We supply machine builders, who fit our equipment into their own welding cells, where one person works beside the arm without a fence.
They ask us for a six-axis collaborative welding arm that comes complete with its torch.

1. 1,500 arms a year, at a purchase price of up to €14,000 without control box and welding supply.
2. Reach 1300 mm, from the shoulder's axis to that of the last joint. Payload 10 kg at the tool face on top of the torch, anywhere in reach, two shifts a day.
3. Every joint turns at 100°/s or more. With the torch off and the links clear of each other, each joint turns 300° each way; for the elbow 140° is enough.
4. The tool face returns to a taught point within ±0.2 mm.
5. At most 36 kg with torch and whatever the arm stands on, so that two people can lift it.
6. Tool face to ISO 9409-1-50-4-M6.
7. The foot fits pedestals with four M8 threads and two 8 mm pins on a 170 mm circle. On steel tables, which have holes for four M10 bolts from below on the same circle, it stands at least 40 mm up, clear of clamps and slag.
8. Our control box gives 48 V DC through a slow 8 A fuse, and RS-485. Typical draw 350 W.
9. The welding supply gives 250 A, 1.2 mm wire and argon at 0.5 bar through a 26 mm hose with an M12 nipple.
10. The welder leads the torch by hand and stores points at the tool. No welding current may reach hand or arm.
11. ISO 10218-1 applies. The arm stops at 150 N on the nozzle, and the torch must not shift under that force.
12. If power fails, the torch may sink 100 mm at most. A trapped person can be freed without power.
13. IP54, among spatter and grinding dust.
14. A joint or a bent torch can be changed on site with hand tools.

**Design reasoning**

### What 10 kg at 1300 mm asks of each joint

The reach is 612 mm of upper arm, 572.3 of forearm and 115.7 across the wrist. With the tool turned outward, the payload alone loads the shoulder with 10 × 9.81 × 1.33 = 130 N m and the elbow with 71. With links and torch I estimate 250 and 115 N m, still to be tested. The tool face is at most 148 mm from the first wrist axis, which gives 15 N m. The other load case is 150 N on the nozzle.

### Main choices

| Choice | Taken | Rejected, and why |
|---|---|---|
| Joint sizes | three, with barrels of 150, 118 and 90 mm | One size: a large joint weighs about 7 kg and a wrist 2, so three large wrists would add 15 kg and break the 36 kg limit |
| Gear | strain wave, 101:1 | Planetary: 3 arcminutes of backlash are 1.1 mm at 1300 mm |
| Brake | pin that catches a star wheel | Bought friction brakes, 2.5 N m at the shoulder: no drop, but six dear units in each arm |
| Wires | twisting in hollow shafts | Slip rings: endless turning isn't asked for, and they cost more |
| Hose | outside | Inside: the wrists' cable tubes have a 9 mm bore, the hose is 26 |
| Upper link | drawn tube, 110 × 2.5 mm | An 80 mm tube of the same wall sags 2.7 times as much |

### Torque and speed

| Joint | Static load, N m | All day, N m | Peak, N m | Motor at peak, before losses |
|---|---|---|---|---|
| Base, shoulder | 250 (shoulder) | 216 | 330 | 3.3 N m |
| Elbow | 115 | 108 | 150 | 1.5 N m |
| Wrists | 15 from payload | 40 | 56 | 0.55 N m |

The large joints turn at 120°/s, the others at 180°/s, so the motors run at 2020 and 3030 rpm. Each gear unit brings a crossed roller bearing that carries the output. A magnetic ring reads the output itself: one step of its 19 bits is 2π × 1300 / 2¹⁹ = 0.016 mm at full reach.

### Holding the arm when power goes

A spring lifts a pin between the arms of a star on the motor shaft. Three arms allow 120° of motor turn, or 1.2° at the joint; the elbow's two arms allow 1.8°. With the torch tip 1580, 968 and 396 mm from shoulder, elbow and wrist 1, the drops add up to 71 mm, and wrist 2 can add 7.

The star sits in an oiled clutch, so that the catch doesn't shock the gear. In a large joint it slips at 2 × 0.15 × 950 N × 17.8 mm × 101 = 510 N m, twice the static load. A rubber button, sunk in a scoop of the cap, stands over the solenoid's tail; a finger on it frees the joint, and the pin rises again when the finger lets go. Under a closed cap the tail could be reached only after three or five screws.

### Joints that come apart on site

Most connections use ten hexagon screws that stand half a turn loose. The next joint goes over them through keyholes, twists 10° against a stop pin and is tightened through the gap with an open spanner. In the large size, M6 screws at 8 N m pull 6.7 kN each. Their friction then holds 10 × 6.7 kN × 0.15 × 65 mm = 650 N m, against the clutch's 510. But the drag of the screws' locking patches takes part of the 8 N m: the pull that is left is to be measured, and the tightening torque set by it. A slit PTFE ring and a rubber band close the gap.

The tubes are bonded over 30 mm spigots, because welding would soften their T6 temper. One countersunk screw at each end clocks the joint and carries the functional earth.

### Wires inside, hose outside

Supply and bus run from board to board as two twisted pairs, gripped by a grommet at each end of every cable tube. In a wrist, 360° is taken up by 104 mm of wire, about 3,500° a metre, so the wires are fine-stranded with PTFE insulation. Fuses of 6.3 and 4 A protect the thinner wires beyond the elbow. The hose slides in a 28 mm eye on each tube.

### A torch that is live inside and dead outside

Current runs through a brass body and a copper neck. A phenolic handle and peg separate the body from the arm, a silicone boot covers the neck clamp, and a sleeve covers the neck. A knock of 150 N, 136 mm from the gun's axis, twists the neck with 20 N m; I estimate the split clamp's grip at 30. Peg and key pin bring the tool point back after a change. Two buttons on a ring round the tool flange store points.

### Foot

The foot bolts straight to a pedestal. Its second pin hole opens into a slot, which takes up error in the pins' distance. For tables, a separate 50 mm block goes underneath.

### Materials and processes at 1,500 arms

| Pieces | Material | Process and what it asks |
|---|---|---|
| Joint housings, elbow bend | A356 | Gravity die cast; sand cores form rooms that a pressure die can't. Threads under load are about 1.7 diameters long or more, as the casting isn't heat treated |
| Riser block | A356 | Gravity die cast, open below, 2° draft |
| Caps | ABS | Injection moulded, 2 mm walls, drafted sides |
| Brake buttons | NBR | Moulded; a thin cone folds under the finger. Glue holds them on the caps, which it wouldn't with silicone |
| Base, flanges, tube ends, torch mount | 6061-T6 | Turned, then milled |
| Link tubes | 6061-T6 | Drawn tube, ends bored |
| Motor shafts | 42CrMo4 | Turned, seats ground |
| Star wheels | spring steel | Laser cut; arms tapered for even stress |
| Brake pins | O1 | Turned, hardened, ground |
| Neck | copper | Bent tube |

Gears, motors, bearings, encoders, solenoids and the torch's wear parts are bought. Sharing modules means 3,000 large, 1,500 medium and 4,500 small housings a year, which is what pays for the dies.

### Building and service

Each joint is built and its clutch shimmed on the bench. The tubes get their wires while open, then their ends. The arm goes up from the base to the tool flange, each gap closed by its sealing rings, and then come the caps with their brake buttons glued in, torch and hose clamps. To change a joint, the fitter takes off the caps, moves the rings aside, unplugs the wires, loosens the screws and twists the joint off; the plugs in the base, in the elbow's bend and in the tool flange can be reached only then. A bent neck comes out after two screws, with the gun still on the arm.

### Check against the brief

| Need | Verdict |
|---|---|
| 1 Price | Not costed. Shared modules, star brakes and the absence of slip rings serve it; the sum, with the stronger gears and motors (2), must be worked out before release |
| 2 Reach | Met, 1300 mm |
| 2 Payload | Lifting: 250 of 330 N m, to be tested. **Missed** for all-day holding at full stretch: 250 against 216 N m, and 115 against 108 at the elbow. Both joint sizes need gears and motors that bear a tenth more than these estimated loads all day. The gears must be of a stronger series in the same size, as larger ones don't fit the barrels; this will cost more. To be worked out are a stronger elbow motor in the same room, and the cooling of drives that then carry 19 and 13 A all day instead of 15 and 11, and the gears' life in two shifts a day |
| 3 Speed | Met at light load, 120 and 180°/s. Lifting the full payload at full stretch, 100°/s takes 250 × 1.75 = 440 W before losses, above the fuse's 384: to be tested. Such a lift lasts 0.9 s for 90°; the controller must start the next one only when the mean over 10 s, with that lift, stays within 350 W |
| 3 Turning | Met by the bare arm, ±360° and ±160°; wire life to be tested. There are no hard stops, and the output encoders read a single turn: how the controller counts and limits full turns, also after a joint was freed without power, is to be worked out. The hose needs tighter limits in the program |
| 4 Repeatability | To be tested |
| 5 Mass | Met, 32.4 kg, part of it estimated; the stronger gears and motors, the stem's mounting face (2) and the relays (12) may together add 3.6 kg at most |
| 6, 7 Interfaces | Met: four M6 on 50 mm with a 63 mm spigot; foot with four M8 screws and two 8 mm pins on 170 mm; block 50 mm high, for the 40 asked. The torch's stem covers the tool face, so another tool takes the torch's place. **Missed** for the payload (2): to carry 10 kg on top of the torch, the stem must get a mounting face of its own; its place, clear of gun, hose and hand, and the stem's strength are to be worked out |
| 8 Supply | RS-485 has its own pair to every board. 350 W is 7.3 A on an 8 A fuse; the arm's typical draw and short peaks of 15 A are to be tested |
| 9 Welding supply | Hose and thread met; heat and gas flow to be tested |
| 10 Teaching, insulation | Buttons met; leading by hand and insulation to be tested |
| 11 Safety, 150 N | To be tested and assessed |
| 12 Sinking | About 80 mm plus clutch slip, to be tested |
| 12 Freeing | Possible without tools, by the sealed button in each cap; how hard it must be pressed under load is to be tested. **Missed** for the drop: the arm must be held, as the freed joint can drop. Each drive board needs a relay that shorts the dead motor's windings, so that the joint sinks slowly. The relay's size and its place on the board are to be worked out; how slowly the joint sinks, and how hard the shorted motor makes it to push the arm off a person, are to be tested |
| 13 IP54 | To be tested |
| 14 Service | Met with hand tools; time to be tested |

### Open points

The model below doesn't have the changes named in this table yet.

- These hold up its release: the freed joint's drop (12), the all-day load (2), the payload's place beside the torch (2) and the price, which isn't worked out yet (1)

design.py (build123d, millimetres) builds the pieces and their assembly, and ends with product, the parts list, where each made piece names the folder of its shop programs. Its other words: bodies: what moves as one, the first standing still; joins: how the copies of a body hold; joints: a tree, each at 0 in the pose drawn; stops: copies that meet at the end of a range; couples: gears, screws, belts and cables; followers: pushed along until they touch; springs: their two ends; cables: drawn only; order: each copy with the way it comes from, and how far; show: about six seconds of the product at work; stands: false if it is held, hung or bolted down; mounted: what a wall, door or bench holds; yearly: how many are made in a year; spec: the ratings, loads, sizes and flows of such a product; drives: what moves each axis; tools: tool points with their payload; harnesses: wires and cables with their ends, holds and runs, cut to length. Part 1 of 3:

FILE: design.py
"""Six-axis collaborative welding arm: 1300 mm reach, 10 kg payload, with its torch and hose clamps."""
import math
from functools import cache

from build123d import *


# ---------------------------------------------------------------- axes
UPPER_ARM, FOREARM = 612, 572.3
FOREARM_STEP = 127.8  # the forearm lies this far inside the upper arm
POSE = (-120, 8.5, 23.5, -64.5, -94, 0)  # the elbow's is the angle between the two tubes
ELBOW_RANGE = 160  # each way from straight; module, wires and controller allow 360, but beyond this the forearm meets the upper arm
RATIO = 101  # 202 ring teeth, 200 flexspline teeth, flexspline held

# ---------------------------------------------------------------- ISO metric fasteners
PITCH = {2: 0.4, 2.5: 0.45, 3: 0.5, 4: 0.7, 5: 0.8, 6: 1, 8: 1.25, 10: 1.5, 12: 1.75, 16: 1.5}
CORE = {2: 1.6, 2.5: 2.05, 3: 2.5, 4: 3.3, 5: 4.2, 6: 5, 8: 6.8, 10: 8.5, 12: 10.2, 16: 14.5}
CLEAR = {2: 2.4, 2.5: 2.9, 3: 3.4, 4: 4.5, 5: 5.5, 6: 6.6, 8: 8.5}
HEAD = {2: 3.8, 2.5: 4.5, 3: 5.5, 4: 7, 5: 8.5, 6: 10, 8: 13}  # ISO 4762
KEY = {2: 1.5, 2.5: 2, 3: 2.5, 4: 3, 5: 4, 6: 5, 8: 6}
HEXAGON = {3: (5.5, 2), 4: (7, 2.8), 6: (10, 4)}  # ISO 4017: across flats, height
WASHER = {3: (7, 0.5), 4: (9, 0.8), 6: (12, 1.6)}  # ISO 10673, captive: outside, thickness
SUNK_HEAD = 2.24  # ISO 10642, in diameters
LEAD = 0.4  # lead-in chamfer
FINE = 1  # pitch of the torch's fine threads
PRESS, JOURNAL, SNUG, SLIP, BOND, EASY = 0.035, 0.01, 0.02, 0.06, 0.1, 0.14  # on the diameter; press seats and journals (k5) in steel are ground

# ---------------------------------------------------------------- sizes that all joint modules share
TOP_SLANT = 8
CAP_WALL, CAP_BEAD, GASKET = 2, 1.5, 2
LIP, LIP_PLAY, LIP_WALL, LIP_DRAFT = 1.5, 0.7, 1.2, 2  # the cap's bead reaches down round the barrel; its play takes the casting's 0.4 and the moulding's 0.15
PANEL_W, PANEL_PROUD, PANEL_DROP = 15, 0.5, 10  # raised field on the tall side of each cap, under its screw
PAINT = 0.1  # the painted barrel lies flush with the rubber ring
GASKET_FREE = 3  # foam, squeezed by a third
GASKET_INSET, GASKET_W = 0.5, 2.8
STRETCH = 0.5  # the rubber ring is drawn so far into its seat, and its groove keeps it; such rings are moulded 2 to 5% under size
SLIT = 3  # in the PTFE ring
CAP_WASHER = (3.2, 7, 0.5)  # nylon, seals the screw's hole
NOTCH_R = 3.8  # the scoops round the cap screws
RING_ANGLES = [side * a for side in (1, -1) for a in (30, 60, 90, 120, 150)]  # five screws on each side
TWIST = 10  # from the keyhole's eye to its seat
SPIGOT, PILOT, TUBE_FOOT = 2, 1.5, -3.5
SLIDER, BAND = 0.8, 1.5  # thickness of the PTFE ring and of the rubber ring over it
HEAD_ANGLE, READER_ANGLE, SET_ANGLE = 218, 270, 165
RIB, RIB_DROP, CAST_ROUND = 3.5, 4.5, 1.5  # ribs in the side branch
AIR_GAP, MAGNET_OVER = 0.6, 2
SEAL_W, SEAL_RIM = 7, 2
SEAT_BOSS = 1.5  # under the bulkhead, beyond the snap ring's groove
STAR_T, STAR_TIP = 2, 1.7
STAR_TAPER = ((0.12, 0.44), (0.45, 0.72))  # share of an arm's length from its tip, share of its root's width: the stress is even along it
THRUST_T, KEYWAY_W, KEYWAY_ANGLES, TAB_PLAY = 1, 3, (90, 270), 0.1  # the clutch's pressure plate and the keyways for its tabs
SHIM = 1  # chosen from 0.8 to 1.5 in steps of 0.1 at the brake's torque test
RING_SHIM = 1  # under the magnet ring: chosen from 0.2 to 1.8 with a depth gauge on the upper standoffs, for 0.5 +- 0.1 to the reader
GUARD_T, GUARD_R, GUARD_EDGE, GUARD_BACK, GUARD_RELIEF = 2, 2.5, 5, 8, 1  # sheet, inner radius of the fold, and the foot's reach beyond the posts
GUARD_H = 2 * (GUARD_T + GUARD_R)
FET_INSET, PAD_W, PAD_T = 9, 12, 3.5  # the bridges lie so far inside the plugs, over the thermal pad
PIN_D, PIN_COLLAR, PIN_COLLAR_H, PIN_NECK, PIN_FREE, PIN_SHANK, STROKE = 5, 12, 2.5, 3.4, 0.5, 15, 3  # brake pin
BUSH_D, BUSH_LEN, BUSH_HOLE, PIN_HOLE_D, PIN_HOLE = 8, 12, 12.5, 5.2, 22  # DIN 179 bush, pressed in flush, and the spring's room under it
SPRING_D, SPRING_WIRE, SPRING_COILS, SPRING_FREE = 4.4, 0.35, 12, 14.5  # 0.9 N with the pin up, 1.4 N with it down
SOLENOID, PLUNGER_D, POLE_H, PUSH_ROD = (11, 16, 16), 5, 5, 2
SOLENOID_HOLES = [(0, -5.5), (0, 5.5)]
RELEASE_SCOOP, RELEASE_HOLE, RELEASE_R, RELEASE_H, RELEASE_AIR = 9, 9, 7, 8, 0.5  # brake button: radius of its scoop in the cap, hole, foot, height, and air over the solenoid's tail
BOARD_T, BOARD_POST, PLATE_POST, PLATE_T = 1.6, 12, 18, 1.5
PIN_TOP = BOARD_POST + BOARD_T - STROKE  # the neck stops under the solenoid
HUB_WALL, HUB_FLANGE, HUB_T, HUB_M, HUB_ANGLES = 1.5, 5, 4, 2, (90, 210, 330)  # bearing hub in the cover plate
GROMMET_LEN, GROMMET_HEAD, GROMMET_GRIP, PLUG_BAY = 4, 1.5, 0.3, 22
PAIR_Y, BUS_PAIR = {"power": 2.2, "bus": -0.8}, 1.6  # a grommet grips each of the two pairs in a bore of its own
DISC_Z, MAGNET_Z, MAGNET_H, READER_H = 5, 9.5, 4, 4  # encoders above the board
SET_M, SET_LEN, DISC_SET_Z, DISC_HUB, MAGNET_W = 2, 3, 2.8, 3, 9  # disc and magnet ring come off with one set screw each
PLUG_Y = {"J4": -21.5, "J1": -12.2, "J3": 0, "J2": 12.2, "J5": 21.5}  # bus and power by the cable tube, motor, power and bus by the branch
ROTOR_PLATE_T, ROTOR_M, ROTOR_ANGLES = 1, 2.5, (0, 120, 240)


def polar(r, angle):
    return r * math.cos(math.radians(angle)), r * math.sin(math.radians(angle))


def tan(angle):
    return math.tan(math.radians(angle))


class Module:
    """One size of joint. z runs from the output face (0) toward the cap; the side branch points along +x.

    preload, clutch: wave springs, as bore, outside, thickness, working height, newtons and nested turns.
    snap: the rear bearing's snap ring, as groove, thickness and width; star: radius of its hub, width of an arm there, arms and their fillet.
    keyway: its depth in the shaft; guard: width of the star guard's fold and length of its upper leg; pad: length of the thermal pad on that leg.
    rated: the torque that both gear and motor bear all day; amps: the motor's current at that torque.
    line_amps, fuse: of the 48 V that goes on to the next joint; plus_pin: of its plugs (XT30: 2, as moulded on it).
    """

    def __init__(j, name, **sizes):
        j.name = name
        j.__dict__.update(sizes)
        j.branch_r = j.r - 1
        j.seat_r = j.r - BAND - SLIDER - 0.1  # under the sealing rings
        j.mouth = j.rim + j.gap  # where the housing begins
        j.seat_end = j.mouth + 1
        j.ledge = j.gear_z + j.gear_len
        j.race_z = j.gear_z + j.spline_h
        j.gear_angles = [360 / j.gear_n * (k + 0.5) for k in range(j.gear_n)]
        j.gear_tap = j.gear_screw - (j.ledge - j.race_z) + 1.6 * PITCH[j.gear_m]
        j.ring_tap = j.ring_screw - WASHER[j.ring_m][1] - j.rim + 1.6 * PITCH[j.ring_m]
        j.head_z = j.gear_m + 0.5 - SPIGOT  # under the heads in the output flange
        j.pilot_r = j.pitch_r + 1
        j.dowel_depth = j.dowel - j.rim + 0.5
        j.stack_z = j.ledge + SEAL_RIM + 1.5 + j.coil
        j.stack_top = j.stack_z + j.stack
        j.coil_room = j.stator_r - 1
        j.rotor_z, j.rotor_top = j.stack_z - MAGNET_OVER, j.stack_top + MAGNET_OVER
        j.roof = j.stack_top + j.coil + 1.5  # underside of the bulkhead
        j.cup_r = j.stator_r + j.wall
        j.shaft_r, j.bearing_r, j.bearing_w = j.bearing[0] / 2, j.bearing[1] / 2, j.bearing[2]
        j.cam_r, j.land_r, j.hub_r = j.shaft_r + 1.5, j.shaft_r + 2.5, j.shaft_r + 3
        j.rotor_screw_r = (j.hub_r + j.rotor_r) / 2
        j.front_z = j.gear_z + PILOT - j.bearing_w
        j.lip_r = j.bearing_r - 2
        j.spring_z = j.front_z - j.preload[3]
        j.lip_z = j.rear_z + j.bearing_w
        j.deck = j.lip_z + 1.5  # top of the posts and bosses
        j.star_z = j.deck + 4
        j.thrust_z = j.star_z + STAR_T
        j.clip_z = j.thrust_z + THRUST_T + j.clutch[3] + SHIM
        j.pin_r = j.stator_r + BUSH_D / 2 + 0.5
        j.star_r = j.post_r - 3.7
        j.fold_x = j.star_r - 0.5
        j.board_z = j.deck + BOARD_POST
        j.board_top = j.board_z + BOARD_T
        j.release_z = j.board_top + SOLENOID[2] + 1 + STROKE + 2 * RELEASE_AIR + CAP_WALL  # the brake button's seat on the cap
        j.board_r = j.r - j.wall - 1.5
        j.board_flat = j.r - j.wall - j.wire_gap
        j.plug_x = j.board_flat - 7
        j.disc_r = j.shaft_r + 9
        j.shoulder_z = j.board_top + MAGNET_Z - RING_SHIM  # of the cable tube
        j.shaft_top = j.shoulder_z - 1
        j.plate_z = j.board_top + PLATE_POST
        j.journal_r = j.tube_bearing[0] / 2
        j.tube_bore = j.journal_r - 1.5
        j.barrel_r = j.tube_bearing[1] / 2 + HUB_WALL
        j.hub_screws = [polar(j.barrel_r + HUB_FLANGE / 2, a) for a in HUB_ANGLES]
        j.reader_x = j.journal_r + 10.5
        j.reader_holes = [(j.reader_x + 2, -6), (j.reader_x + 2, 6)]
        j.reader_plug_r = min(j.board_r - 5.5, j.reader_x + 24)
        j.rim_z = j.centre + j.r + 3 - j.r * tan(j.slant)  # the slanted rim, on the axis
        j.rim_plane = Plane((0, 0, j.rim_z)).rotated((0, -j.slant, 0))
        j.branch = Location(Plane((j.reach, 0, j.centre), x_dir=(0, 0, 1), z_dir=(1, 0, 0)))
        j.post_angles = [360 / len(j.cap_posts) * (k + 0.5) for k in range(len(j.cap_posts))]
        j.brake_angle = 180 - j.post_angles[0]
        j.posts = [polar(j.post_r, a) for a in j.post_angles]
        j.cap_seats = [j.plate_z + PLATE_T + h for h in j.cap_posts]


LARGE = Module(
    "Large", r=75, centre=89.3, reach=86.7, crown=173, slant=18, cap_round=10, cap_draft=11, post_r=62, edge=4.5, ring_r=65, ring_m=6, ring_screw=20,
    wall=4, rim=6, gap=6.4, neck_r=58, eye=12.5, dowel=12, window=26, wire_gap=14, cap_posts=(25, 18, 12, 18, 25),
    gear=32, pitch_r=40.6, gear_z=12, gear_len=42, spline_r=55, spline_h=21, spline_bolt_r=50, spline_screw=20,
    gear_r=71, gear_bolt_r=66, gear_m=5, gear_n=12, gear_screw=35, cam_w=12, gear_grams=2090,
    stator_r=57.5, stack=25, coil=6.5, bore_r=43.5, rotor_r=36, slots=24, poles=28, motor="4.3 N m, wound for 2050 rpm", motor_grams=(549, 370, 367),
    bearing=(30, 42, 7), rear_z=99, snap=(43.2, 1.5, 2.3), seal_r=26, clip=(28.6, 1.5), shaft_bore=12, tube_r=11, tube_bearing=(20, 27, 4), bundle=3.2,
    preload=(35, 41.6, 0.5, 2, 75, 1), clutch=(30.2, 42, 0.65, 2.5, 950, 3), star=(20.5, 9, 3, 10), keyway=1.2, guard=(48, 23.8), pad=42, board_hole=40, ring_shim=28,
    rated=216, peak=330, speed=120, amps=15, line_amps=7, fuse=None, plus_pin=2, phase_wire="AWG16")
MEDIUM = Module(
    "Medium", r=59, centre=70, reach=70, crown=137, slant=20, cap_round=9, cap_draft=8, post_r=48.5, edge=3.5, ring_r=51, ring_m=4, ring_screw=12,
    wall=3.5, rim=4.5, gap=4.4, neck_r=46, eye=9.5, dowel=10, window=22, wire_gap=13, cap_posts=(15, 6, 15),
    gear=25, pitch_r=31.8, gear_z=9, gear_len=34, spline_r=43, spline_h=16, spline_bolt_r=38.5, spline_screw=16,
    gear_r=55, gear_bolt_r=51, gear_m=4, gear_n=12, gear_screw=25, cam_w=9, gear_grams=960,
    stator_r=42.5, stack=13, coil=5.5, bore_r=31.5, rotor_r=25.5, slots=18, poles=20, motor="1.4 N m, wound for 3050 rpm", motor_grams=(164, 168, 120),
    bearing=(25, 37, 7), rear_z=73.8, snap=(38.2, 1.5, 2.3), seal_r=23.5, clip=(23.9, 1.2), shaft_bore=9.5, tube_r=8.5, tube_bearing=(15, 21, 4), bundle=2.6,
    preload=(30.6, 36.6, 0.4, 1.8, 60, 1), clutch=(25.2, 35, 0.4, 2.5, 520, 5), star=(17, 7.5, 2, 10), keyway=1.2, guard=(36, 23.8), pad=30, board_hole=34, ring_shim=21,
    rated=108, peak=150, speed=180, amps=11.2, line_amps=4.5, fuse=6.3, plus_pin=2, phase_wire="AWG18")
SMALL = Module(
    "Small", r=45, centre=61.7, reach=54, crown=123, slant=22, cap_round=8, cap_draft=6, post_r=35.5, edge=2.5, ring_r=38, ring_m=3, ring_screw=10,
    wall=3.5, rim=3.5, gap=3.3, neck_r=34, eye=7.5, dowel=8, window=18, wire_gap=9.5, cap_posts=(15, 10, 15),
    gear=20, pitch_r=25.4, gear_z=7, gear_len=25.5, spline_r=33, spline_h=11, spline_bolt_r=29.8, spline_screw=12,
    gear_r=41.5, gear_bolt_r=38, gear_m=3, gear_n=12, gear_screw=22, cam_w=7, gear_grams=520,
    stator_r=30, stack=10, coil=4.5, bore_r=21.5, rotor_r=16.5, slots=18, poles=20, motor="0.5 N m, 4000 rpm", motor_grams=(68, 70, 54),
    bearing=(17, 26, 5), rear_z=57.9, snap=(26.8, 1.2, 1.75), seal_r=17.5, clip=(16.2, 1), shaft_bore=7, tube_r=6.5, tube_bearing=(12, 18, 4), bundle=2.3,
    preload=(21.4, 25.6, 0.3, 1.4, 40, 1), clutch=(17.2, 24, 0.25, 1.8, 200, 5), star=(12.5, 5, 3, 6), keyway=0.7, guard=(24, 2), pad=None, board_hole=20, ring_shim=18,
    rated=40, peak=56, speed=180, amps=5.5, line_amps=3, fuse=4, plus_pin=1, phase_wire="AWG20")
MODULES = (LARGE, MEDIUM, SMALL)

# ---------------------------------------------------------------- base
RISER, RISER_H, RISER_ROUND, RISER_DRAFT, RISER_CHAMFER = 196, 50, 12, 2, 1.2
RISER_WALL, RISER_TOP, RISER_BOSS, TABLE_M, TABLE_TAP = 6, 8, 12, 10, 18
BASE_H, FOOT_R, FOOT_H, FLARE_H = 38, 95, 10, 22
FOOT_BOLT_R, FOOT_M, FOOT_TAP, FOOT_POCKET, FOOT_ANGLES = 85, 8, 17, 17, (45, 135, 225, 315)
POCKET_WAYS, POCKET_LEN = (0, -55), 36  # each bolt's pocket opens outward, and runs out to one side
FOOT_PIN, FOOT_PIN_ANGLES = 8, (90, 270)
FOOT_PIN_DEPTH = 6.5  # in the riser block
FOOT_SLOT, FOOT_SLOT_DEPTH = 10, 6.5  # under the base, the second pin stands in a slot that points at the first
BASE_ROOM, BASE_FLOOR = 56, 7
GLAND_M, GLAND_X, GLAND_Z, GLAND_NOTCH, SUPPLY_D = 16, 73, 20, 26, 9
EARTH_AT, EARTH_M = (10, -34), 4

# ---------------------------------------------------------------- tubes, elbow bend, hose clamps
UPPER_R, FORE_R = 55, 43
TUBE_WALL, LAP_WALL, LAP, LAP_GAP, SPIGOT_WALL = 2.5, 2, 30, 0.1, 4  # the tubes' ends are bored, and bonded over spigots
TUBE_M, TUBE_SCREW_AT = 3, 7  # one screw at each end clocks the spigot, and its bare countersink carries earth across the epoxy
TIE_MOUNT, TIE_SLOT, TIE_AT = (20, 10, 5), (4, 1.6), 45
FLARE = 4  # of the upper tube at the shoulder
BEND_REACH = 70
BEND_DROP = FOREARM_STEP - MEDIUM.centre
BEND_WALL, BEND_FLANGE = 4, 13
SHOULDER_END = LARGE.rim + FLARE + 2
ELBOW_END, WRIST_END = MEDIUM.seat_end + 4, SMALL.seat_end + 4
UPPER_LEN = UPPER_ARM - LARGE.reach - MEDIUM.reach - SHOULDER_END - ELBOW_END
FORE_LEN = FOREARM - BEND_REACH - SMALL.reach - WRIST_END
CLAMP_T, CLAMP_BAND, CLAMP_EAR, CLAMP_GAP, CLAMP_M = 12, 6, 8, 0.5, 5
HOSE_D = 26
HOSE_EYE, EYE_CHAMFER = 28, 1  # the hose slides
UPPER_CLAMP, FORE_CLAMP = (330, 54), (340, 40)  # distance from the axis before, angle round the tube

# ---------------------------------------------------------------- tool flange, ISO 9409-1-50-4-M6
TOOL_H, TOOL_STEP, TOOL_SPIGOT_R = 30.5, 24, 31.5
TOOL_RECESS_R, TOOL_RECESS = 15.75, 6
TOOL_BOLT_R, TOOL_M, TOOL_TAP, TOOL_ANGLES, TOOL_PIN = 25, 6, 7.6, (45, 135, 225, 315), 6
TOOL_ROOM, TOOL_LEDGE, TOOL_FLOOR, TOOL_WELL = 32, 18, 19.5, 24
TOOL_BOARD_R, TOOL_BOARD_M, TOOL_BOARD_HOLES = 31, 2.5, [polar(27.5, a) for a in (90, 180, 270)]
TOOL_PINS = ("AI0", "AI1", "DI1", "DI0", "+24V", "DO1", "DO0", "GND")
TOOL_PLUGS = {"J1": (polar(23, 45), 135), "J4": ((-20.5, 0), 90), "J3": ((15, -19), 180)}  # on the tool board
SOCKET_Z, SOCKET_X, SOCKET_D, SOCKET_FLAT = -9.5, 43, 8, 12
SIDE_M, SIDE_TAP, SIDE_ANGLE, SIDE_Z = 4, 5, 255, -11  # spare thread above the teach buttons
SLOT_ANGLE, SLOT_Z, SLOT_W, SLOT_DEPTH, SLOT_R = 220, -14, 3, 2.5, 25  # slot beside it

# ---------------------------------------------------------------- teach ring and torch
TEACH_R, TEACH_TOP, TEACH_BOTTOM, TEACH_FLAT = 62, -16, -40, 57
BUTTON_D, BUTTON_X, BUTTON_Z = 12, (14, -14), -30
BUTTON_LEN, LUG, LUG_PITCH = 11, (2.8, 0.5, 4), 6  # the solder lugs clear the pocket at every turn of the thread
TEACH_POCKET, TEACH_POCKET_Y, TEACH_POCKET_Z = (44, 18, 5.5), -44, -25  # open only below, where its lid shuts it
TEACH_LID, LID_T, LID_M, LID_SCREW_X, LID_TAP = (61, 22), 1.5, 2.5, 26, 5.5
BUTTON_TAP, BUTTON_PITCH, LEAD_HOLE, LEAD_HOLE_Y, LEAD_D = 11.5, 0.75, 6, -49.5, 2.8
TEACH_SET_ANGLES, TEACH_SET_Z, TEACH_SET_M = (60, 180), -20.5, 4
STEM_FLANGE, STEM_R, STEM_HEAD_R, STEM_FLARE, STEM_TURN = 6, 10, 21, (-83, -111), 210
GUN_Z, GUN_TILT, GUN_CLAMP_R, GUN_SCREW_Y, GUN_M, GUN_CAP_H, GUN_CAP_SEAT = -130, 12, 12, 16, 4, 21, 8
BODY_R, BODY_FRONT, BODY_BACK, BODY_BORE, HOSE_M, HOSE_TAP = 10, 50, -80, 3, 12, 15
PEG_D, PEG_X, PEG_FOOT, PEG_LEN = 10, -9, 5, 15  # keys body and handle to the stem, so that the tool point comes back
JAW_R, JAW_BACK, JAW_M, JAW_SCREW_X, JAW_SCREWS, JAW_SEAT = 16.5, 28, 4, 10.5, (34, 44), 4.5  # split clamp that holds the neck with 30 N m
JAW_SLIT, JAW_SLIT_R, JAW_SLIT_END = 1.5, 20, (25, 27)  # the slit runs out in an arc about this point
NECK_KEY, NECK_KEY_Z, NECK_KEYWAY, NECK_SEAL = (3, 10), 32, 0.9, (9, 1.5)  # a pin in the clamp clocks the neck
BOOT_WALL, BOOT_R, HANDLE_COLLAR = 2, 16, 2  # they insulate the clamp
FERRULE_M, FERRULE_SCREW, FERRULE_SCREW_Z = 4, 5, -69
HANDLE_R, HANDLE_FRONT, HANDLE_BACK, HANDLE_RIBS, RIB_PITCH = 16.5, -22, -64, 5, 7
NECK_D, NECK_SLEEVE, NECK_BEND, NECK_R, NECK_IN, NECK_OUT = 14, 1, 72, 28, 51, 43
NECK_START, NECK_WALL, NECK_M, NECK_TAP = 11, 2.5, 10, 14
DIFFUSER_R, DIFFUSER_COLLAR, DIFFUSER_FLATS, DIFFUSER_M, DIFFUSER_LEN = 8, 6, 14, 14, 62  # from the neck's end
TIP_M, TIP_LEN, TIP_FLATS = 6, 20, 7  # the usual M6 x 28 contact tip
NOZZLE_R, NOZZLE_START, NOZZLE_BAND, NOZZLE_RIBS, NOZZLE_END, INSULATOR_START = 12.5, 8, 14, 4, 80, -8
NOZZLE_M, NOZZLE_TAP, INSULATOR_END = 20, 22, 28


# ================================================================ features
def eased(points):
    """A list of (r, z) with a lead-in chamfer at each corner that is marked (r, z, "c")."""
    out = []
    for k, p in enumerate(points):
        if p[2:] == ("c",):
            for q in (points[k - 1], points[(k + 1) % len(points)]):
                step = LEAD / math.dist(p[:2], q[:2])
                out.append((p[0] + (q[0] - p[0]) * step, p[1] + (q[1] - p[1]) * step))
        else:
            out.append(p)
    return out


def half_section(points):
    """The sketch of a turned piece. A point (r, z, radius) is reached by an arc."""
    points = eased(points)
    with BuildSketch(Plane.XZ) as sketch:
        with BuildLine():
            for a, b in zip(points, points[1:] + points[:1]):
                RadiusArc(a[:2], b[:2], b[2]) if len(b) == 3 else Line(a[:2], b[:2])
        make_face()
    return sketch.sketch


def ring(inner, outer, low, high):
    return [(inner, low), (outer, low), (outer, high), (inner, high)]


def rod(r, low, high, mode=Mode.ADD):
    return add(Solid.make_cylinder(r, high - low, Plane.XY.offset(low)), mode=mode)


def bore(r, low, high):
    rod(r, low, high, Mode.SUBTRACT)


def drill_depth(m, depth):
    return depth + 1.5 * PITCH[m] + 0.1


def tapped(m, depth):
    """Blind threads that go down from the current locations."""
    thread, core = (Solid.make_cylinder(d / 2, h, Plane.XY.offset(-h)) for d, h in ((m, depth), (CORE[m], drill_depth(m, depth))))
    add(thread + core, mode=Mode.SUBTRACT)


def corners(sketch):
    return [vertex for face in sketch.faces() for vertex in face.vertices()
            for a, b in [[edge.tangent_at(Vector(vertex)) for edge in face.edges() if vertex in edge.vertices()]] if a.cross(b).length > 0.1]


def around(r, angles, z=0, flip=False):
    return [Pos(*polar(r, a), z) * Rot(180 * flip, 0, 0) for a in angles]


def radial(angle, r, z):
    """A place on a round wall, its z pointing outward."""
    return Rot(0, 0, angle) * Pos(r, 0, z) * Rot(0, 90, 0)


def mating_face(j, place):
    """What an output flange is screwed to: a recess for its spigot, ten threads and the stop pin's hole."""
    with Locations(place):
        add(Solid.revolve(half_section([(0, -SPIGOT - 0.5), (j.neck_r, -SPIGOT - 0.5), (j.neck_r, -LEAD), (j.neck_r + LEAD, 0), (0, 0)]).face(), 360, Axis.Z), mode=Mode.SUBTRACT)
        with Locations(*around(j.ring_r, RING_ANGLES)):
            tapped(j.ring_m, j.ring_tap)
        with Locations((-j.ring_r, 0)):
            bore(j.ring_m / 2, -j.dowel_depth, 0)


def slot_ends(j):
    """Seat and eye of the ten keyholes, and last the slot of the stop pin."""
    return [(polar(j.ring_r, a), polar(j.ring_r, a + TWIST)) for a in [*RING_ANGLES, 180]]


def keyholes(j):
    with BuildSketch() as sketch:
        for seat, eye in slot_ends(j):
            SlotCenterPoint((Vector(seat) + Vector(eye)) / 2, eye, CLEAR[j.ring_m])
        with Locations(*[eye for _, eye in slot_ends(j)[:-1]]):
            Circle(j.eye / 2)
    return sketch.sketch


def keyhole_rim(j):
    """Spigot, rim and ring seat of a keyhole flange."""
    spigot = j.neck_r - EASY / 2
    return [(spigot, -SPIGOT, "c"), (spigot, 0), (j.branch_r, 0, "c"), (j.branch_r, j.edge), (j.seat_r, j.edge), (j.seat_r, j.rim), (j.neck_r, j.rim)]


# ================================================================ joint module: made pieces
def side_branch(j):
    """The branch of the T, which flares into the barrel: widest on the diagonals, tight in the two crotches."""
    def loop(t, flat=False):
        points = []
        for k in range(48):
            c, s = polar(1, 7.5 * k)
            root = math.sqrt((j.r - 0.3) ** 2 - (j.branch_r * s) ** 2)
            spread = min(j.centre - j.branch_r - j.seat_end - 1, 5) * (1 - c) / 2 + (1 + c) + 0.42 * j.r * s * s
            points.append((0 if flat else root + (j.reach - root) * (1 - t) ** 2, j.branch_r * s, j.centre + c * (j.branch_r + spread * t * t)))
        return Wire([Edge.make_spline(points, periodic=True, parameters=list(range(49)))])

    flare = Shell.make_loft([loop(k / 4) for k in range(5)])
    buried = Shell.make_loft([loop(1), loop(1, flat=True)], ruled=True)
    return Solid(Shell([*flare.faces(), *buried.faces(), Face(loop(0)), Face(loop(1, flat=True))])).fix()


@cache
def housing_skin(j):
    with BuildPart() as skin:
        rod(j.r - PAINT, j.mouth, j.crown)
        add(side_branch(j))
        split(bisect_by=j.rim_plane, keep=Keep.BOTTOM)
    return skin.part


def motor_room(j, stock=0):
    """Gear bore, seal plate recess, stator seat, winding room and rear bearing seat."""
    points, low, boss = [(0, 0)], 0, j.roof - SEAT_BOSS
    for r, z in ((j.gear_r, j.ledge), (j.stator_r + 3, j.ledge + SEAL_RIM), (j.stator_r + SLIP / 2, j.stack_top)):
        points += [(r - stock, low), (r - stock, z - stock)]
        low = z - stock
    return points + [(j.coil_room, low), (j.coil_room, j.roof), (j.bearing_r + 3 + SEAT_BOSS, j.roof), (j.bearing_r + 3, boss), (j.bearing_r - stock, boss),
                     (j.bearing_r - stock, j.lip_z - stock), (j.lip_r - stock, j.lip_z - stock), (j.lip_r - stock, j.deck + 5), (0, j.deck + 5)]


def window(j, low, grow=0):
    """The wire passage from the branch to the room under the cap."""
    high = j.deck + 9
    with BuildSketch(Plane.YZ) as sketch:
        with Locations((0, (low + high) / 2)):
            RectangleRounded(j.window + 2 * grow, high - low + 2 * grow, 3 + grow)
    return sketch.sketch


@cache
def cored_rooms(j, stock=0):
    """The room round the motor cup and under the cap, and the ribbed pocket of the branch."""
    floor, low = j.ledge + j.gear_tap + 4, min(j.centre - 11, j.stack_top + 0.5)
    with BuildPart() as pocket:
        with BuildSketch(Plane.YZ) as cells:
            with Locations((0, j.centre)):
                Circle(j.neck_r - 2.5)
                with PolarLocations(0, 5, 120, 150):
                    Rectangle(2 * j.r, RIB, mode=Mode.SUBTRACT)
            add(Plane.YZ.to_local_coords(window(j, low, RIB)), mode=Mode.SUBTRACT)
            fillet(corners(cells.sketch), CAST_ROUND)
        extrude(amount=j.reach)
        with Locations(Rot(0, 0, 180)):
            bore(j.r, 0, j.crown)
    with BuildPart() as rooms:
        boss, lid = j.bearing_r + 4, j.roof + j.wall
        revolve(half_section([(0, j.deck + stock), (boss, j.deck + stock), (boss, lid + 2), (boss + 2, lid, -2), (j.cup_r - 2, lid), (j.cup_r, lid - 2, 2),
                              (j.cup_r, floor + 2), (j.cup_r + 2, floor, -2), (j.r - j.wall - 2, floor), (j.r - j.wall, floor + 2, -2), (j.r - j.wall, j.crown + 5), (0, j.crown + 5)]), Axis.Z)
        with BuildSketch():
            for r, width, angle in [*((j.post_r, 8, a) for a in j.post_angles), (j.pin_r + 1, BUSH_D + 6, j.brake_angle)]:
                SlotCenterPoint(polar(j.r, angle), polar(r - 1, angle), width)
        extrude(amount=j.deck + stock, mode=Mode.SUBTRACT)
        extrude(Pos(j.stator_r - 5, 0, 0) * window(j, j.stack_top + 0.5), j.reach - j.stator_r + 5)
        extrude(Pos(j.cup_r + 3, 0, 0) * window(j, low), j.reach - j.cup_r - 3)
        with Locations(j.branch):
            rod(j.neck_r - 2, -RIB_DROP, 5)
        add(pocket.part)
    return rooms.part


def make_housing(j):
    with BuildPart() as housing:
        add(housing_skin(j))
        add(cored_rooms(j), mode=Mode.SUBTRACT)
        revolve(half_section(motor_room(j)), Axis.Z, mode=Mode.SUBTRACT)
        revolve(half_section(ring(j.seat_r, j.r + 1, 0, j.seat_end)), Axis.Z, mode=Mode.SUBTRACT)
        bore(j.snap[0] / 2, j.rear_z - j.snap[1] - 0.1, j.rear_z)
        for r, z in ((j.gear_r, j.mouth), (j.stator_r + SLIP / 2, j.ledge + SEAL_RIM), (j.bearing_r, j.roof - SEAT_BOSS)):
            revolve(half_section([(0, z), (r + LEAD, z), (r, z + LEAD), (0, z + LEAD)]), Axis.Z, mode=Mode.SUBTRACT)
        with Locations(*around(j.gear_bolt_r, j.gear_angles, j.ledge, flip=True)):
            tapped(j.gear_m, j.gear_tap)
        with Locations(*around(j.post_r, j.post_angles, j.deck)):
            tapped(3, 7)
        with Locations(polar(j.pin_r, j.brake_angle)):
            bore(PIN_HOLE_D / 2, j.deck - PIN_HOLE, j.deck)
            bore(BUSH_D / 2, j.deck - BUSH_HOLE, j.deck)
            add(Solid.make_cone(PIN_HOLE_D / 2, BUSH_D / 2, 0.8, Plane.XY.offset(j.deck - BUSH_HOLE - 0.8)), mode=Mode.SUBTRACT)
        mating_face(j, j.branch)
    return housing.part


def cap_form(j, inset):
    """The cap's drafted skirt and slanted, crowned top, so far inside its outer face; it runs on below the rim."""
    low, dome = j.rim_z - j.r / 2, 0.06 * j.r
    r = j.r - 0.6 - inset + (j.rim_z + GASKET - low) * tan(j.cap_draft)
    shift = j.r * tan(j.slant) * tan(j.cap_draft)
    with BuildPart() as crown:
        revolve(half_section([(0, 0), (1.2 * j.r, -dome, 12 * j.r), (1.2 * j.r, j.r), (0, j.r)]), Axis.Z)
    with BuildPart() as form:
        with Locations((shift, 0, low)):
            Cone(r, r - 1.5 * j.r * tan(j.cap_draft), 1.5 * j.r, align=(Align.CENTER, Align.CENTER, Align.MIN))
        with Locations(Pos(0, 0, j.crown - inset) * Rot(0, -TOP_SLANT, 0)):
            add(crown.part, mode=Mode.SUBTRACT)
        fillet(form.faces().sort_by(Axis.Z)[-1].edges().sort_by(SortBy.LENGTH)[-1], j.cap_round - inset)
    return form.part


def cap_scoops(j, grow):
    """Drafted scoops for the screws and the brake button, open to the outside."""
    with BuildPart() as scoops:
        for r, wide, angle, floor in [*((j.post_r, NOTCH_R, a, seat + CAP_WALL) for a, seat in zip(j.post_angles, j.cap_seats)),
                                      (j.pin_r, RELEASE_SCOOP, j.brake_angle, j.release_z)]:
            with BuildSketch(Plane.XY.offset(floor - grow)):
                SlotCenterPoint(polar(r + 15, angle), polar(r, angle), 2 * (wide + grow))
            extrude(amount=25, taper=-4)
    return scoops.part


def cap_band(j, r, high):
    """A drafted round that has radius r on the slanted rim, and ends so high above it."""
    with BuildPart() as band:
        with Locations((r * tan(j.slant) * tan(LIP_DRAFT), 0, j.rim_z)):
            Cone(r + j.r / 2 * tan(LIP_DRAFT), r - j.r / 2 * tan(LIP_DRAFT), j.r)
        split(bisect_by=j.rim_plane.offset(high), keep=Keep.BOTTOM)
    return band.part


@cache
def cap_outside(j):
    with BuildPart() as panel:
        with BuildSketch(Plane.YZ):
            with Locations((0, min(j.cap_seats) - PANEL_DROP)):
                Trapezoid(PANEL_W + 2 * j.r * tan(1), j.r, 89, align=(Align.CENTER, Align.MAX))
        extrude(amount=-2 * j.r)
        add(cap_form(j, -PANEL_PROUD), mode=Mode.INTERSECT)
    with BuildPart() as cap:
        add(cap_form(j, 0))
        add(cap_scoops(j, 0), mode=Mode.SUBTRACT)
        add(panel.part)
        split(bisect_by=j.rim_plane.offset(GASKET), keep=Keep.TOP)
        add(cap_band(j, j.r + LIP_PLAY + LIP_WALL, GASKET + CAP_BEAD))
        split(bisect_by=j.rim_plane.offset(-LIP), keep=Keep.TOP)
    return cap.part


@cache
def cap_room(j):
    with BuildPart() as room:
        add(cap_form(j, CAP_WALL))
        add(cap_scoops(j, CAP_WALL), mode=Mode.SUBTRACT)
        split(bisect_by=j.rim_plane, keep=Keep.TOP)
        add(cap_band(j, j.r + LIP_PLAY, GASKET))
        for high, r in ((-LIP, j.r + LIP_PLAY + LEAD), (2 * LEAD - LIP, j.r + LIP_PLAY - LEAD)):  # lead-in
            with BuildSketch(j.rim_plane.offset(high)):
                with Locations((high * tan(j.slant), 0)):
                    Ellipse(r / polar(1, j.slant)[0], r)
        loft()
        for post, seat in zip(j.posts, j.cap_seats):
            with Locations(post):
                rod(CLEAR[3] / 2, seat - 1, seat + CAP_WALL)
        with Locations(polar(j.pin_r, j.brake_angle)):
            rod(RELEASE_HOLE / 2, j.release_z - CAP_WALL - 1, j.release_z)
    return room.part


def make_cap(j):
    with BuildPart() as cap:
        add(cap_outside(j))
        add(cap_room(j), mode=Mode.SUBTRACT)
    return cap.part


def make_brake_button():
    """Glued over its hole in the cap. Its thin cone folds under a finger, and its stem pushes the solenoid's tail down."""
    stem, low = RELEASE_HOLE / 2 - 1, -CAP_WALL - RELEASE_AIR
    with BuildPart() as button:
        revolve(half_section([(0, low), (stem, low), (stem, 5.5), (5.7, 0), (RELEASE_R, 0), (RELEASE_R, 1.5), (6, 1.5), (stem + 0.7, 5.8), (stem + 0.7, RELEASE_H), (0, RELEASE_H)]), Axis.Z)
    return button.part


def make_cap_gasket(j):
    stretch, r = 1 / math.cos(math.radians(j.slant)), j.r - GASKET_INSET
    with BuildPart() as gasket:
        with BuildSketch():
            Ellipse(r * stretch, r)
            Ellipse((r - GASKET_W) * stretch, r - GASKET_W, mode=Mode.SUBTRACT)
        extrude(amount=GASKET_FREE)
    return gasket.part


def output_flange_profile(j):
    top, pilot = j.gear_z + PILOT, j.pilot_r - SLIP / 2
    return [(j.tube_r, -SPIGOT, "c"), *keyhole_rim(j), (j.neck_r, j.gear_z, "c"), (pilot, j.gear_z), (pilot, top, "c"),
            (j.bearing_r, top, "c"), (j.bearing_r, j.spring_z), (j.tube_r, j.spring_z)]  # H7: the front bearing floats on its wave spring


def make_output_flange(j):
    with BuildPart() as flange:
        revolve(half_section(output_flange_profile(j)), Axis.Z)
        extrude(keyholes(j), j.rim, mode=Mode.SUBTRACT)
        with Locations(*around(j.spline_bolt_r, j.gear_angles)):
            bore(CLEAR[j.gear_m] / 2, -SPIGOT, j.gear_z)
            bore(HEAD[j.gear_m] / 2 + 0.25, -SPIGOT, j.head_z)
    return flange.part


def cable_tube_profile(j):
    seat, journal = j.tube_r - SLIP / 2, j.journal_r - JOURNAL / 2  # the journal (g5) carries shim, magnet ring and bearing
    return [(j.tube_bore, TUBE_FOOT, "c"), (j.tube_r + 1.5, TUBE_FOOT, "c"), (j.tube_r + 1.5, -SPIGOT), (seat, -SPIGOT),
            (seat, j.shoulder_z), (journal, j.shoulder_z), (journal, j.plate_z + LEAD, "c"), (j.tube_bore, j.plate_z + LEAD, "c")]


def make_cable_tube(j):
    with BuildPart() as tube:
        revolve(half_section(cable_tube_profile(j)), Axis.Z)
    return tube.part


def motor_shaft_profile(j):
    journal, cam, hub, collar, tail = j.shaft_r + JOURNAL / 2, j.cam_r + PRESS / 2, j.hub_r + PRESS / 2, j.hub_r + 1, j.shaft_r - SNUG
    front, stop = j.front_z + j.bearing_w, j.rotor_top + 1.5
    groove, clip_top = j.clip[0] / 2, j.clip_z + j.clip[1]
    return [(j.shaft_bore, j.front_z), (journal, j.front_z, "c"), (journal, front), (cam, front, "c"), (cam, front + 1 + j.cam_w), (j.land_r, front + 1 + j.cam_w),
            (j.land_r, j.rotor_z - 1), (hub, j.rotor_z), (hub, stop), (collar, stop), (collar, stop + 1.5), (j.shaft_r + 2.2, stop + 1.5), (j.shaft_r + 1.2, stop + 2.5, 1), (j.shaft_r + 1.2, j.rear_z), (journal, j.rear_z),
            (journal, j.star_z), (tail, j.star_z + 1), (tail, j.clip_z - 0.1), (groove, j.clip_z - 0.1), (groove, clip_top), (tail, clip_top),  # DIN 471 groove
            (tail, j.shaft_top, "c"), (j.shaft_bore, j.shaft_top)]


def make_motor_shaft(j):
    with BuildPart() as shaft:
        revolve(half_section(motor_shaft_profile(j)), Axis.Z)
        with BuildSketch(*[radial(a, j.shaft_r, 0) for a in KEYWAY_ANGLES]):
            SlotCenterPoint((-j.shaft_top, 0), (-j.thrust_z, 0), KEYWAY_W)
        extrude(amount=-j.keyway, mode=Mode.SUBTRACT)
    return shaft.part


def rotor_hub_profile(j):
    seat = j.rotor_r - SLIP / 2
    return [(j.hub_r, j.rotor_z), (seat, j.rotor_z, "c"), (seat, j.rotor_top), (j.rotor_r + 1.5, j.rotor_top), (j.rotor_r + 1.5, j.rotor_top + 1.5), (j.hub_r, j.rotor_top + 1.5, "c")]


def make_rotor_hub(j):
    with BuildPart() as hub:
        revolve(half_section(rotor_hub_profile(j)), Axis.Z)
        with Locations(*around(j.rotor_screw_r, ROTOR_ANGLES, j.rotor_z, flip=True)):
            tapped(ROTOR_M, 6)
    return hub.part


def make_rotor_plate(j):
    with BuildPart() as plate:
        with BuildSketch():
            Circle(j.rotor_r + 2)
            Circle(j.hub_r + 0.2, mode=Mode.SUBTRACT)
            with Locations(*around(j.rotor_screw_r, ROTOR_ANGLES)):
                Circle(CLEAR[ROTOR_M] / 2, mode=Mode.SUBTRACT)
        extrude(amount=ROTOR_PLATE_T)
    return plate.part


def seal_plate_profile(j):
    rim, top = j.stator_r + 3 - EASY / 2, j.ledge + SEAL_RIM
    low, under = top - 1 - SEAL_W, j.ledge + 0.1
    return [(j.seal_r, low, "c"), (j.seal_r + 2.5, low, "c"), (j.seal_r + 2.5, under), (rim, under), (rim, top, "c"), (j.land_r + 2, top), (j.land_r + 2, top - 1), (j.seal_r, top - 1)]


def make_seal_plate(j):  # keeps the gear's grease from the motor
    with BuildPart() as plate:
        revolve(half_section(seal_plate_profile(j)), Axis.Z)
    return plate.part


def clutch_collar_profile(j):
    hole, face, under = j.shaft_r + (JOURNAL - PRESS) / 2, j.star[0], j.deck + 2  # a puller reaches under the flange
    return [(hole, j.lip_z, "c"), (j.shaft_r + 1.3, j.lip_z), (j.shaft_r + 1.3, under), (face, under, "c"), (face, j.star_z), (hole, j.star_z, "c")]


def make_clutch_collar(j):
    """The star wheel slips between its face and the pressure plate, both wiped with ISO VG 68 oil (friction 0.15), at 510, 230 and 63 N m at the joint."""
    with BuildPart() as collar:
        revolve(half_section(clutch_collar_profile(j)), Axis.Z)
    return collar.part


def make_star_wheel(j):
    """The drives stop the motor before the pin rises. Should a fault let it rise at full speed, one arm takes up the star's own spin as a spring."""
    (hub, root, arms, blend), tip = j.star, j.star_r - STAR_TIP / 2
    knee, middle = [(tip - share * (tip - hub), width * root / 2) for share, width in STAR_TAPER]
    flank = [(tip, STAR_TIP / 2), knee, middle, (0, root / 2 + (root / 2 - middle[1]) * hub / (middle[0] - hub))]
    with BuildSketch() as arm:
        with BuildLine():
            Polyline(*flank, *[(x, -y) for x, y in flank[::-1]])
            ThreePointArc((tip, -STAR_TIP / 2), (j.star_r, 0), (tip, STAR_TIP / 2))
        make_face()
    with BuildPart() as star:
        with BuildSketch() as outline:
            Circle(hub)
            with PolarLocations(0, arms, 180 / arms):
                add(arm.sketch)
            fillet([v for v in corners(outline.sketch_local) if Vector(v).length < hub + 1], blend)
            Circle(j.shaft_r + 0.15, mode=Mode.SUBTRACT)
        extrude(amount=STAR_T)
    return star.part


def make_pressure_plate(j):
    """Its two tabs turn it with the shaft, so that the star slips on it and no torque reaches spring, shim and circlip."""
    with BuildPart() as plate:
        with BuildSketch():
            Circle(j.clutch[1] / 2)
            Circle(j.shaft_r + TAB_PLAY, mode=Mode.SUBTRACT)
            with Locations(*[Rot(0, 0, a) * Pos(j.shaft_r - j.keyway + TAB_PLAY, 0) for a in KEYWAY_ANGLES]):
                Rectangle(j.keyway + 1, KEYWAY_W - 2 * TAB_PLAY, align=(Align.MIN, Align.CENTER))
        extrude(amount=THRUST_T)
    return plate.part


def guard_blank(j, tongue=0):
    """The guard's foot on the two posts beside the window, and so much of the tongue that is folded."""
    with BuildPart() as blank:
        with BuildSketch() as foot:
            Circle(j.post_r + GUARD_EDGE)
            split(bisect_by=Plane.YZ.offset(j.posts[0][0] - GUARD_BACK), keep=Keep.TOP)
            split(bisect_by=Plane.YZ.offset(j.fold_x - GUARD_RELIEF), keep=Keep.BOTTOM)
            Circle(j.bearing_r + GUARD_EDGE, mode=Mode.SUBTRACT)
            fillet(corners(foot.sketch_local), GUARD_T)
            with Locations((j.fold_x + tongue, 0)):
                Rectangle(tongue + 2 * GUARD_RELIEF, j.guard[0], align=(Align.MAX, Align.CENTER))
            with Locations(j.posts[0], j.posts[-1]):
                Circle(1.6, mode=Mode.SUBTRACT)
        extrude(amount=GUARD_T)
    return blank.part


def make_star_guard(j):
    """Folded round the star's tips, it keeps the wires in the window from them; in the two larger joints its upper leg takes the inverter's heat to the housing."""
    wide, leg = j.guard
    with BuildPart() as guard:
        add(guard_blank(j))
        with BuildLine(Plane.XZ):
            fold = JernArc((j.fold_x, GUARD_T / 2), (1, 0), GUARD_R + GUARD_T / 2, 180)
            Line(fold @ 1, fold @ 1 + (fold % 1) * leg)
        with BuildSketch(Plane.YZ.offset(j.fold_x)):
            Rectangle(wide, GUARD_T, align=(Align.CENTER, Align.MIN))
        sweep()
    return guard.part


def brake_pin_profile():
    shank, neck, top = (PIN_D - SLIP) / 2, PIN_NECK / 2, PIN_FREE + PIN_COLLAR_H
    return [(0, -PIN_SHANK), (shank, -PIN_SHANK, "c"), (shank, PIN_FREE - 0.5), (shank + 0.5, PIN_FREE, 0.5), (PIN_COLLAR / 2, PIN_FREE),
            (PIN_COLLAR / 2, top), (neck + 0.5, top), (neck, top + 0.5, 0.5), (neck, PIN_TOP, "c"), (0, PIN_TOP)]  # the collar's edge stays square, so that an arm can't push it back


def make_brake_pin():  # its collar rises between the star's arms when the power goes
    with BuildPart() as pin:
        revolve(half_section(brake_pin_profile()), Axis.Z)
    return pin.part


def make_brake_spring():
    with BuildPart() as spring:
        revolve(half_section(ring(SPRING_D / 2 - SPRING_WIRE, SPRING_D / 2, 0, PIN_HOLE - PIN_SHANK)), Axis.Z)
    return spring.part


def board_holes(j):
    """Shaft, posts, solenoid rod and solenoid screws: (x, y, diameter)."""
    solenoid = Rot(0, 0, j.brake_angle) * Pos(j.pin_r, 0)
    return [(0, 0, j.board_hole), *((x, y, 3.2) for x, y in j.posts), (*polar(j.pin_r, j.brake_angle), 5),
            *((*tuple((solenoid * Pos(*h)).position)[:2], 2.2) for h in SOLENOID_HOLES)]


def make_drive_board(j):
    with BuildPart() as board:
        with BuildSketch():
            Circle(j.board_r)
            split(bisect_by=Plane.YZ.offset(j.board_flat), keep=Keep.BOTTOM)
            for x, y, d in board_holes(j):
                with Locations((x, y)):
                    Circle(d / 2, mode=Mode.SUBTRACT)
        extrude(amount=BOARD_T)
    return board.part


def make_cover_plate(j):
    with BuildPart() as plate:
        with BuildSketch():
            Circle(j.post_r - 8)
            split(bisect_by=Plane.YZ.offset(j.plug_x - 8), keep=Keep.BOTTOM)
            with Locations(Rot(0, 0, READER_ANGLE)):
                with Locations((j.reader_x + 6, 0)):  # fingers reach the reader's plug through this bay
                    RectangleRounded(j.r, PLUG_BAY, 3, align=(Align.MIN, Align.CENTER), mode=Mode.SUBTRACT)
            for post in j.posts:
                SlotCenterPoint(Vector(post) / 2, post, 7)
            Circle(j.barrel_r, mode=Mode.SUBTRACT)
            with Locations(*j.posts):
                Circle(CLEAR[3] / 2, mode=Mode.SUBTRACT)
            with Locations(*j.hub_screws, *[Rot(0, 0, READER_ANGLE) * Pos(hole) for hole in j.reader_holes]):
                Circle(CLEAR[HUB_M] / 2, mode=Mode.SUBTRACT)
        extrude(amount=PLATE_T)
    return plate.part


def bearing_hub_profile(j):
    seat, low, barrel, top = (j.tube_bearing[1] - SNUG) / 2, -j.tube_bearing[2], j.barrel_r - EASY / 2, PLATE_T + HUB_T
    return [(seat, low, "c"), (barrel, low, "c"), (barrel, PLATE_T), (j.barrel_r + HUB_FLANGE, PLATE_T), (j.barrel_r + HUB_FLANGE, top, "c"),
            (j.tube_bore, top, "c"), (j.tube_bore, top - GROMMET_LEN), (seat - 1, top - GROMMET_LEN), (seat - 1, 0), (seat, 0)]


def make_bearing_hub(j):
    """Its bearing steadies the cable tube beside the magnet ring, and centres the cover plate; the ring reader lies against its barrel."""
    with BuildPart() as hub:
        revolve(half_section(bearing_hub_profile(j)), Axis.Z)
        with Locations(*j.hub_screws):
            bore(HUB_M / 2, PLATE_T, PLATE_T + HUB_T)
    return hub.part


def sliding_ring_profile(j):
    return ring(j.seat_r + 0.1, j.r - BAND, j.edge + 0.1, j.seat_end)


def make_sliding_ring(j):
    with BuildPart() as slider:
        revolve(half_section(sliding_ring_profile(j)), Axis.Z)
        Box(j.r, SLIT, 2 * j.r, align=(Align.MIN, Align.CENTER, Align.CENTER), mode=Mode.SUBTRACT)
    return slider.part


def make_flat_ring(j):
    with BuildPart() as band:
        revolve(half_section(ring(j.r - BAND - STRETCH, j.r, j.edge + 0.1, j.seat_end)), Axis.Z)
    return band.part


# ================================================================ joint module: bought units
def roller_race(j, play):
    """The V of the crossed rollers between the gear's two rings."""
    r, mid, half = j.spline_r + play, (j.race_z + j.ledge - 3) / 2, j.gear / 10
    return [(r, mid - half), (r + half, mid), (r, mid + half)]


def make_gear_outer_ring(j):
    with BuildPart() as outer:
        top, inner, seat = j.ledge - 2.5, j.spline_r + 0.05, j.gear_r - SLIP / 2
        revolve(half_section([(inner, j.race_z), (seat, j.race_z), (seat, top), (inner, top), *roller_race(j, 0.05)[::-1]]), Axis.Z)
        with Locations(*around(j.gear_bolt_r, j.gear_angles)):
            bore(CLEAR[j.gear_m] / 2, j.race_z, top)
    return outer.part

def make_toothed_ring(j):
    """Circular spline and the bearing's inner ring; its 202 teeth are drawn as their pitch circle."""
    with BuildPart() as spline:
        top, teeth = j.ledge - 3, j.gear_z + PILOT + 0.5
        revolve(half_section([(j.pilot_r, j.gear_z), (j.spline_r, j.gear_z, "c"), *roller_race(j, 0), (j.spline_r, top), (j.pilot_r, top),
                              (j.pilot_r, teeth + j.cam_w + 1), (j.pitch_r + 0.05, teeth + j.cam_w + 1), (j.pitch_r + 0.05, teeth), (j.pilot_r, teeth)]), Axis.Z)
        with Locations(*around(j.spline_bolt_r, j.gear_angles)):
            bore(j.gear_m / 2, j.gear_z, j.race_z)
    return spline.part


def make_flexspline(j):
    with BuildPart() as hat:
        low, brim, seat = j.gear_z + PILOT + 0.5, j.stator_r + 1, j.gear_r - SLIP / 2
        revolve(half_section([(j.pitch_r - 0.6, low), (j.pitch_r, low), (j.pitch_r, j.ledge - 2.5), (seat, j.ledge - 2.5), (seat, j.ledge, "c"),
                              (brim, j.ledge), (brim, j.ledge - 1.9), (j.pitch_r - 0.6, j.ledge - 1.9)]), Axis.Z)
        with Locations(*around(j.gear_bolt_r, j.gear_angles)):
            bore(CLEAR[j.gear_m] / 2, j.race_z, j.ledge)
    return hat.part


def make_wave_generator(j):
    """Oval cam and thin ball bearing, drawn round."""
    with BuildPart() as cam:
        low, r = j.gear_z + PILOT + 1, j.pitch_r - 0.65
        revolve(half_section(ring(j.cam_r, r, low, low + j.cam_w)), Axis.Z)
        for z in (low, low + j.cam_w - 1.5):
            revolve(half_section(ring(0.8 * r, 0.94 * r, z, z + 1.5)), Axis.Z, mode=Mode.SUBTRACT)
    return cam.part


def make_stator(j):
    with BuildPart() as stack:
        revolve(half_section(ring(j.bore_r, j.stator_r, j.stack_z, j.stack_top)), Axis.Z)
        with PolarLocations(j.bore_r, j.slots):
            Box(2.4, 1.2, 2 * j.crown, mode=Mode.SUBTRACT)
    return stack.part


def make_windings(j):
    with BuildPart() as windings:
        for z in (j.stack_z - j.coil, j.stack_top):
            revolve(half_section(ring(j.bore_r + 1.3, j.stator_r - 2, z, z + j.coil)), Axis.Z)
        with Locations((0, 0, j.stack_z - j.coil), (0, 0, j.stack_top + j.coil)):
            with PolarLocations(j.stator_r, j.slots, 180 / j.slots):
                Box(j.stator_r, 1, j.coil, mode=Mode.SUBTRACT)
    return windings.part


def make_rotor(j):
    with BuildPart() as rotor:
        revolve(half_section(ring(j.rotor_r, j.bore_r - AIR_GAP, j.rotor_z, j.rotor_top)), Axis.Z)
        with PolarLocations(j.bore_r, j.poles):
            Box(5, 0.5, 2 * j.crown, mode=Mode.SUBTRACT)
    return rotor.part


def make_bearing_ring(sizes, outer):
    inside, outside, wide = sizes[0] / 2, sizes[1] / 2, sizes[2]
    race, ball = inside + 0.32 * (outside - inside), wide / 5
    balls = [(race, wide / 2 - ball), (race + ball, wide / 2), (race, wide / 2 + ball)]
    with BuildPart() as bearing:
        if outer:
            revolve(half_section([(race + 0.05, 0), (outside, 0, "c"), (outside, wide, "c"), (race + 0.05, wide), *((r + 0.05, z) for r, z in balls[::-1])]), Axis.Z)
        else:
            revolve(half_section([(inside, 0, "c"), (race, 0), *balls, (race, wide), (inside, wide, "c")]), Axis.Z)
    return bearing.part


def make_snap_ring(j):
    """With the housing's lip it holds the rear bearing, and so the shaft, against the wave generator's thrust both ways."""
    groove, thick, wide = j.snap
    with BuildPart() as snap:
        revolve(half_section(ring(groove / 2 - wide, groove / 2, -thick, 0)), Axis.Z, 340)
    return snap.part


def make_pin_bush():
    with BuildPart() as bush:
        revolve(half_section([(PIN_D / 2, -BUSH_LEN), (BUSH_D / 2, -BUSH_LEN, "c"), (BUSH_D / 2, 0), (PIN_D / 2, 0, "c")]), Axis.Z)
    return bush.part


def make_shaft_seal(j):
    with BuildPart() as seal:
        lip = j.land_r
        revolve(half_section([(j.seal_r - 1.5, 0), (j.seal_r, 0), (j.seal_r, SEAL_W, "c"), (lip + 1, SEAL_W), (lip, 2), (lip + 1, 1), (lip + 2.5, 1),
                              (lip + 2.5, SEAL_W - 1.5), (j.seal_r - 1.5, SEAL_W - 1.5)]), Axis.Z)
    return seal.part


def make_wave_spring(sizes):
    """Three waves, at their working height; nested turns are drawn as one."""
    inner, outer, strip, high, _, turns = sizes
    thick = strip * turns

    def wave(r):
        return Edge.make_spline([(*polar(r, a), (high - thick) / 2 * (1 + polar(1, 3 * a)[0])) for a in range(0, 360, 10)], periodic=True)

    with BuildPart() as spring:
        extrude(Face.make_surface_from_curves(wave(inner / 2), wave(outer / 2)), thick, dir=(0, 0, 1))
    return spring.part


def make_shim_ring(inside, outside, thick):  # DIN 988
    with BuildPart() as shim:
        revolve(half_section(ring(inside / 2 + 0.05, outside / 2, 0, thick)), Axis.Z)
    return shim.part


def make_thermal_pad(j):  # as it sits between star guard and board; the transistors sink into its putty
    with BuildPart() as pad:
        Box(PAD_W, j.pad, BOARD_POST - GUARD_H, align=(Align.CENTER, Align.CENTER, Align.MIN))
    return pad.part


def make_circlip(j):
    with BuildPart() as clip:
        with BuildSketch():
            Circle(j.shaft_r + 3)
            Circle(j.clip[0] / 2, mode=Mode.SUBTRACT)
            Rectangle(j.r, 2, align=(Align.MIN, Align.CENTER), mode=Mode.SUBTRACT)
            with Locations((j.shaft_r + 1, 2.7), (j.shaft_r + 1, -2.7)):
                Circle(0.85, mode=Mode.SUBTRACT)
        extrude(amount=j.clip[1])
    return clip.part


def make_solenoid():
    deep, wide, high = SOLENOID
    with BuildPart() as solenoid:
        with Locations((0, 0, high / 2)):
            Box(deep, wide, high)
            fillet(solenoid.edges().filter_by(Axis.X).group_by(Axis.Z)[-1], 2.5)  # the bent frame
            with Locations((0, 0, 1.5)):
                Box(deep, wide - 3, high - 6, mode=Mode.SUBTRACT)
        rod(deep / 2 - 0.3, 0, high)
        bore(PUSH_ROD / 2 + 0.05, 0, POLE_H)
        bore(PLUNGER_D / 2 + 0.05, POLE_H, high)
        with Locations(*SOLENOID_HOLES):
            bore(1, 0, 4.2)
    return solenoid.part


def make_plunger():
    """Its rod only bears on the brake pin's flat end. Without power its tail stands out, and a finger on the brake button over it frees the brake."""
    with BuildPart() as plunger:
        revolve(half_section([(0, -STROKE), (PUSH_ROD / 2, -STROKE), (PUSH_ROD / 2, POLE_H), (PLUNGER_D / 2, POLE_H), (PLUNGER_D / 2, SOLENOID[2] + 1, "c"), (0, SOLENOID[2] + 1)]), Axis.Z)
    return plunger.part


def make_encoder_disc(j):
    with BuildPart() as disc:
        rod(j.shaft_r + DISC_HUB, 1, j.shaft_top - j.board_top - 0.5)
        rod(j.disc_r, DISC_Z - 0.3, DISC_Z + 0.3)
        bore(j.shaft_r, 0, MAGNET_Z)
        with Locations(radial(SET_ANGLE, j.shaft_r, DISC_SET_Z)):
            bore(SET_M / 2, -1, DISC_HUB + 1)
    return disc.part


def make_encoder_head(j):
    with BuildPart() as head:
        with BuildSketch():
            with Locations((j.disc_r + 2, 0)):
                RectangleRounded(12, 20, 2)
        extrude(amount=9)
        bore(j.disc_r + 1, DISC_Z - 0.9, DISC_Z + 0.9)
    return head.part


def make_magnet_ring(j):
    with BuildPart() as magnet:
        revolve(half_section(ring(j.journal_r, j.journal_r + MAGNET_W, 0, MAGNET_H)), Axis.Z)
        with Locations(radial(SET_ANGLE, j.journal_r, MAGNET_H / 2)):
            bore(SET_M / 2, -1, MAGNET_W + 1)
    return magnet.part


def make_ring_reader(j):
    with BuildPart() as reader:
        with BuildSketch():
            with Locations((j.reader_x - 1, 0)):
                RectangleRounded(14, 17, 1.5)
            Circle(j.barrel_r - EASY / 2, mode=Mode.SUBTRACT)
            with Locations(*j.reader_holes):
                Circle(1, mode=Mode.SUBTRACT)
        extrude(amount=-READER_H)
    return reader.part


def make_grommet(hole, *bundles):
    """Slit, so that it goes round wires that have their plugs; its hole squeezes it shut on them. bundles: (y, diameter)."""
    shank, head = (hole + GROMMET_GRIP) / 2, hole / 2 + GROMMET_HEAD
    with BuildPart() as grommet:
        revolve(half_section([(0, -GROMMET_LEN), (shank, -GROMMET_LEN, "c"), (shank, 0), (head, 0), (head, GROMMET_HEAD, "c"), (0, GROMMET_HEAD)]), Axis.Z)
        for y, size in bundles:
            with Locations((0, y)):
                bore(size / 2, -GROMMET_LEN, GROMMET_HEAD)
    return grommet.part


def make_joint_grommet(j):
    return make_grommet(2 * j.tube_bore, (PAIR_Y["power"], j.bundle), (PAIR_Y["bus"], BUS_PAIR))
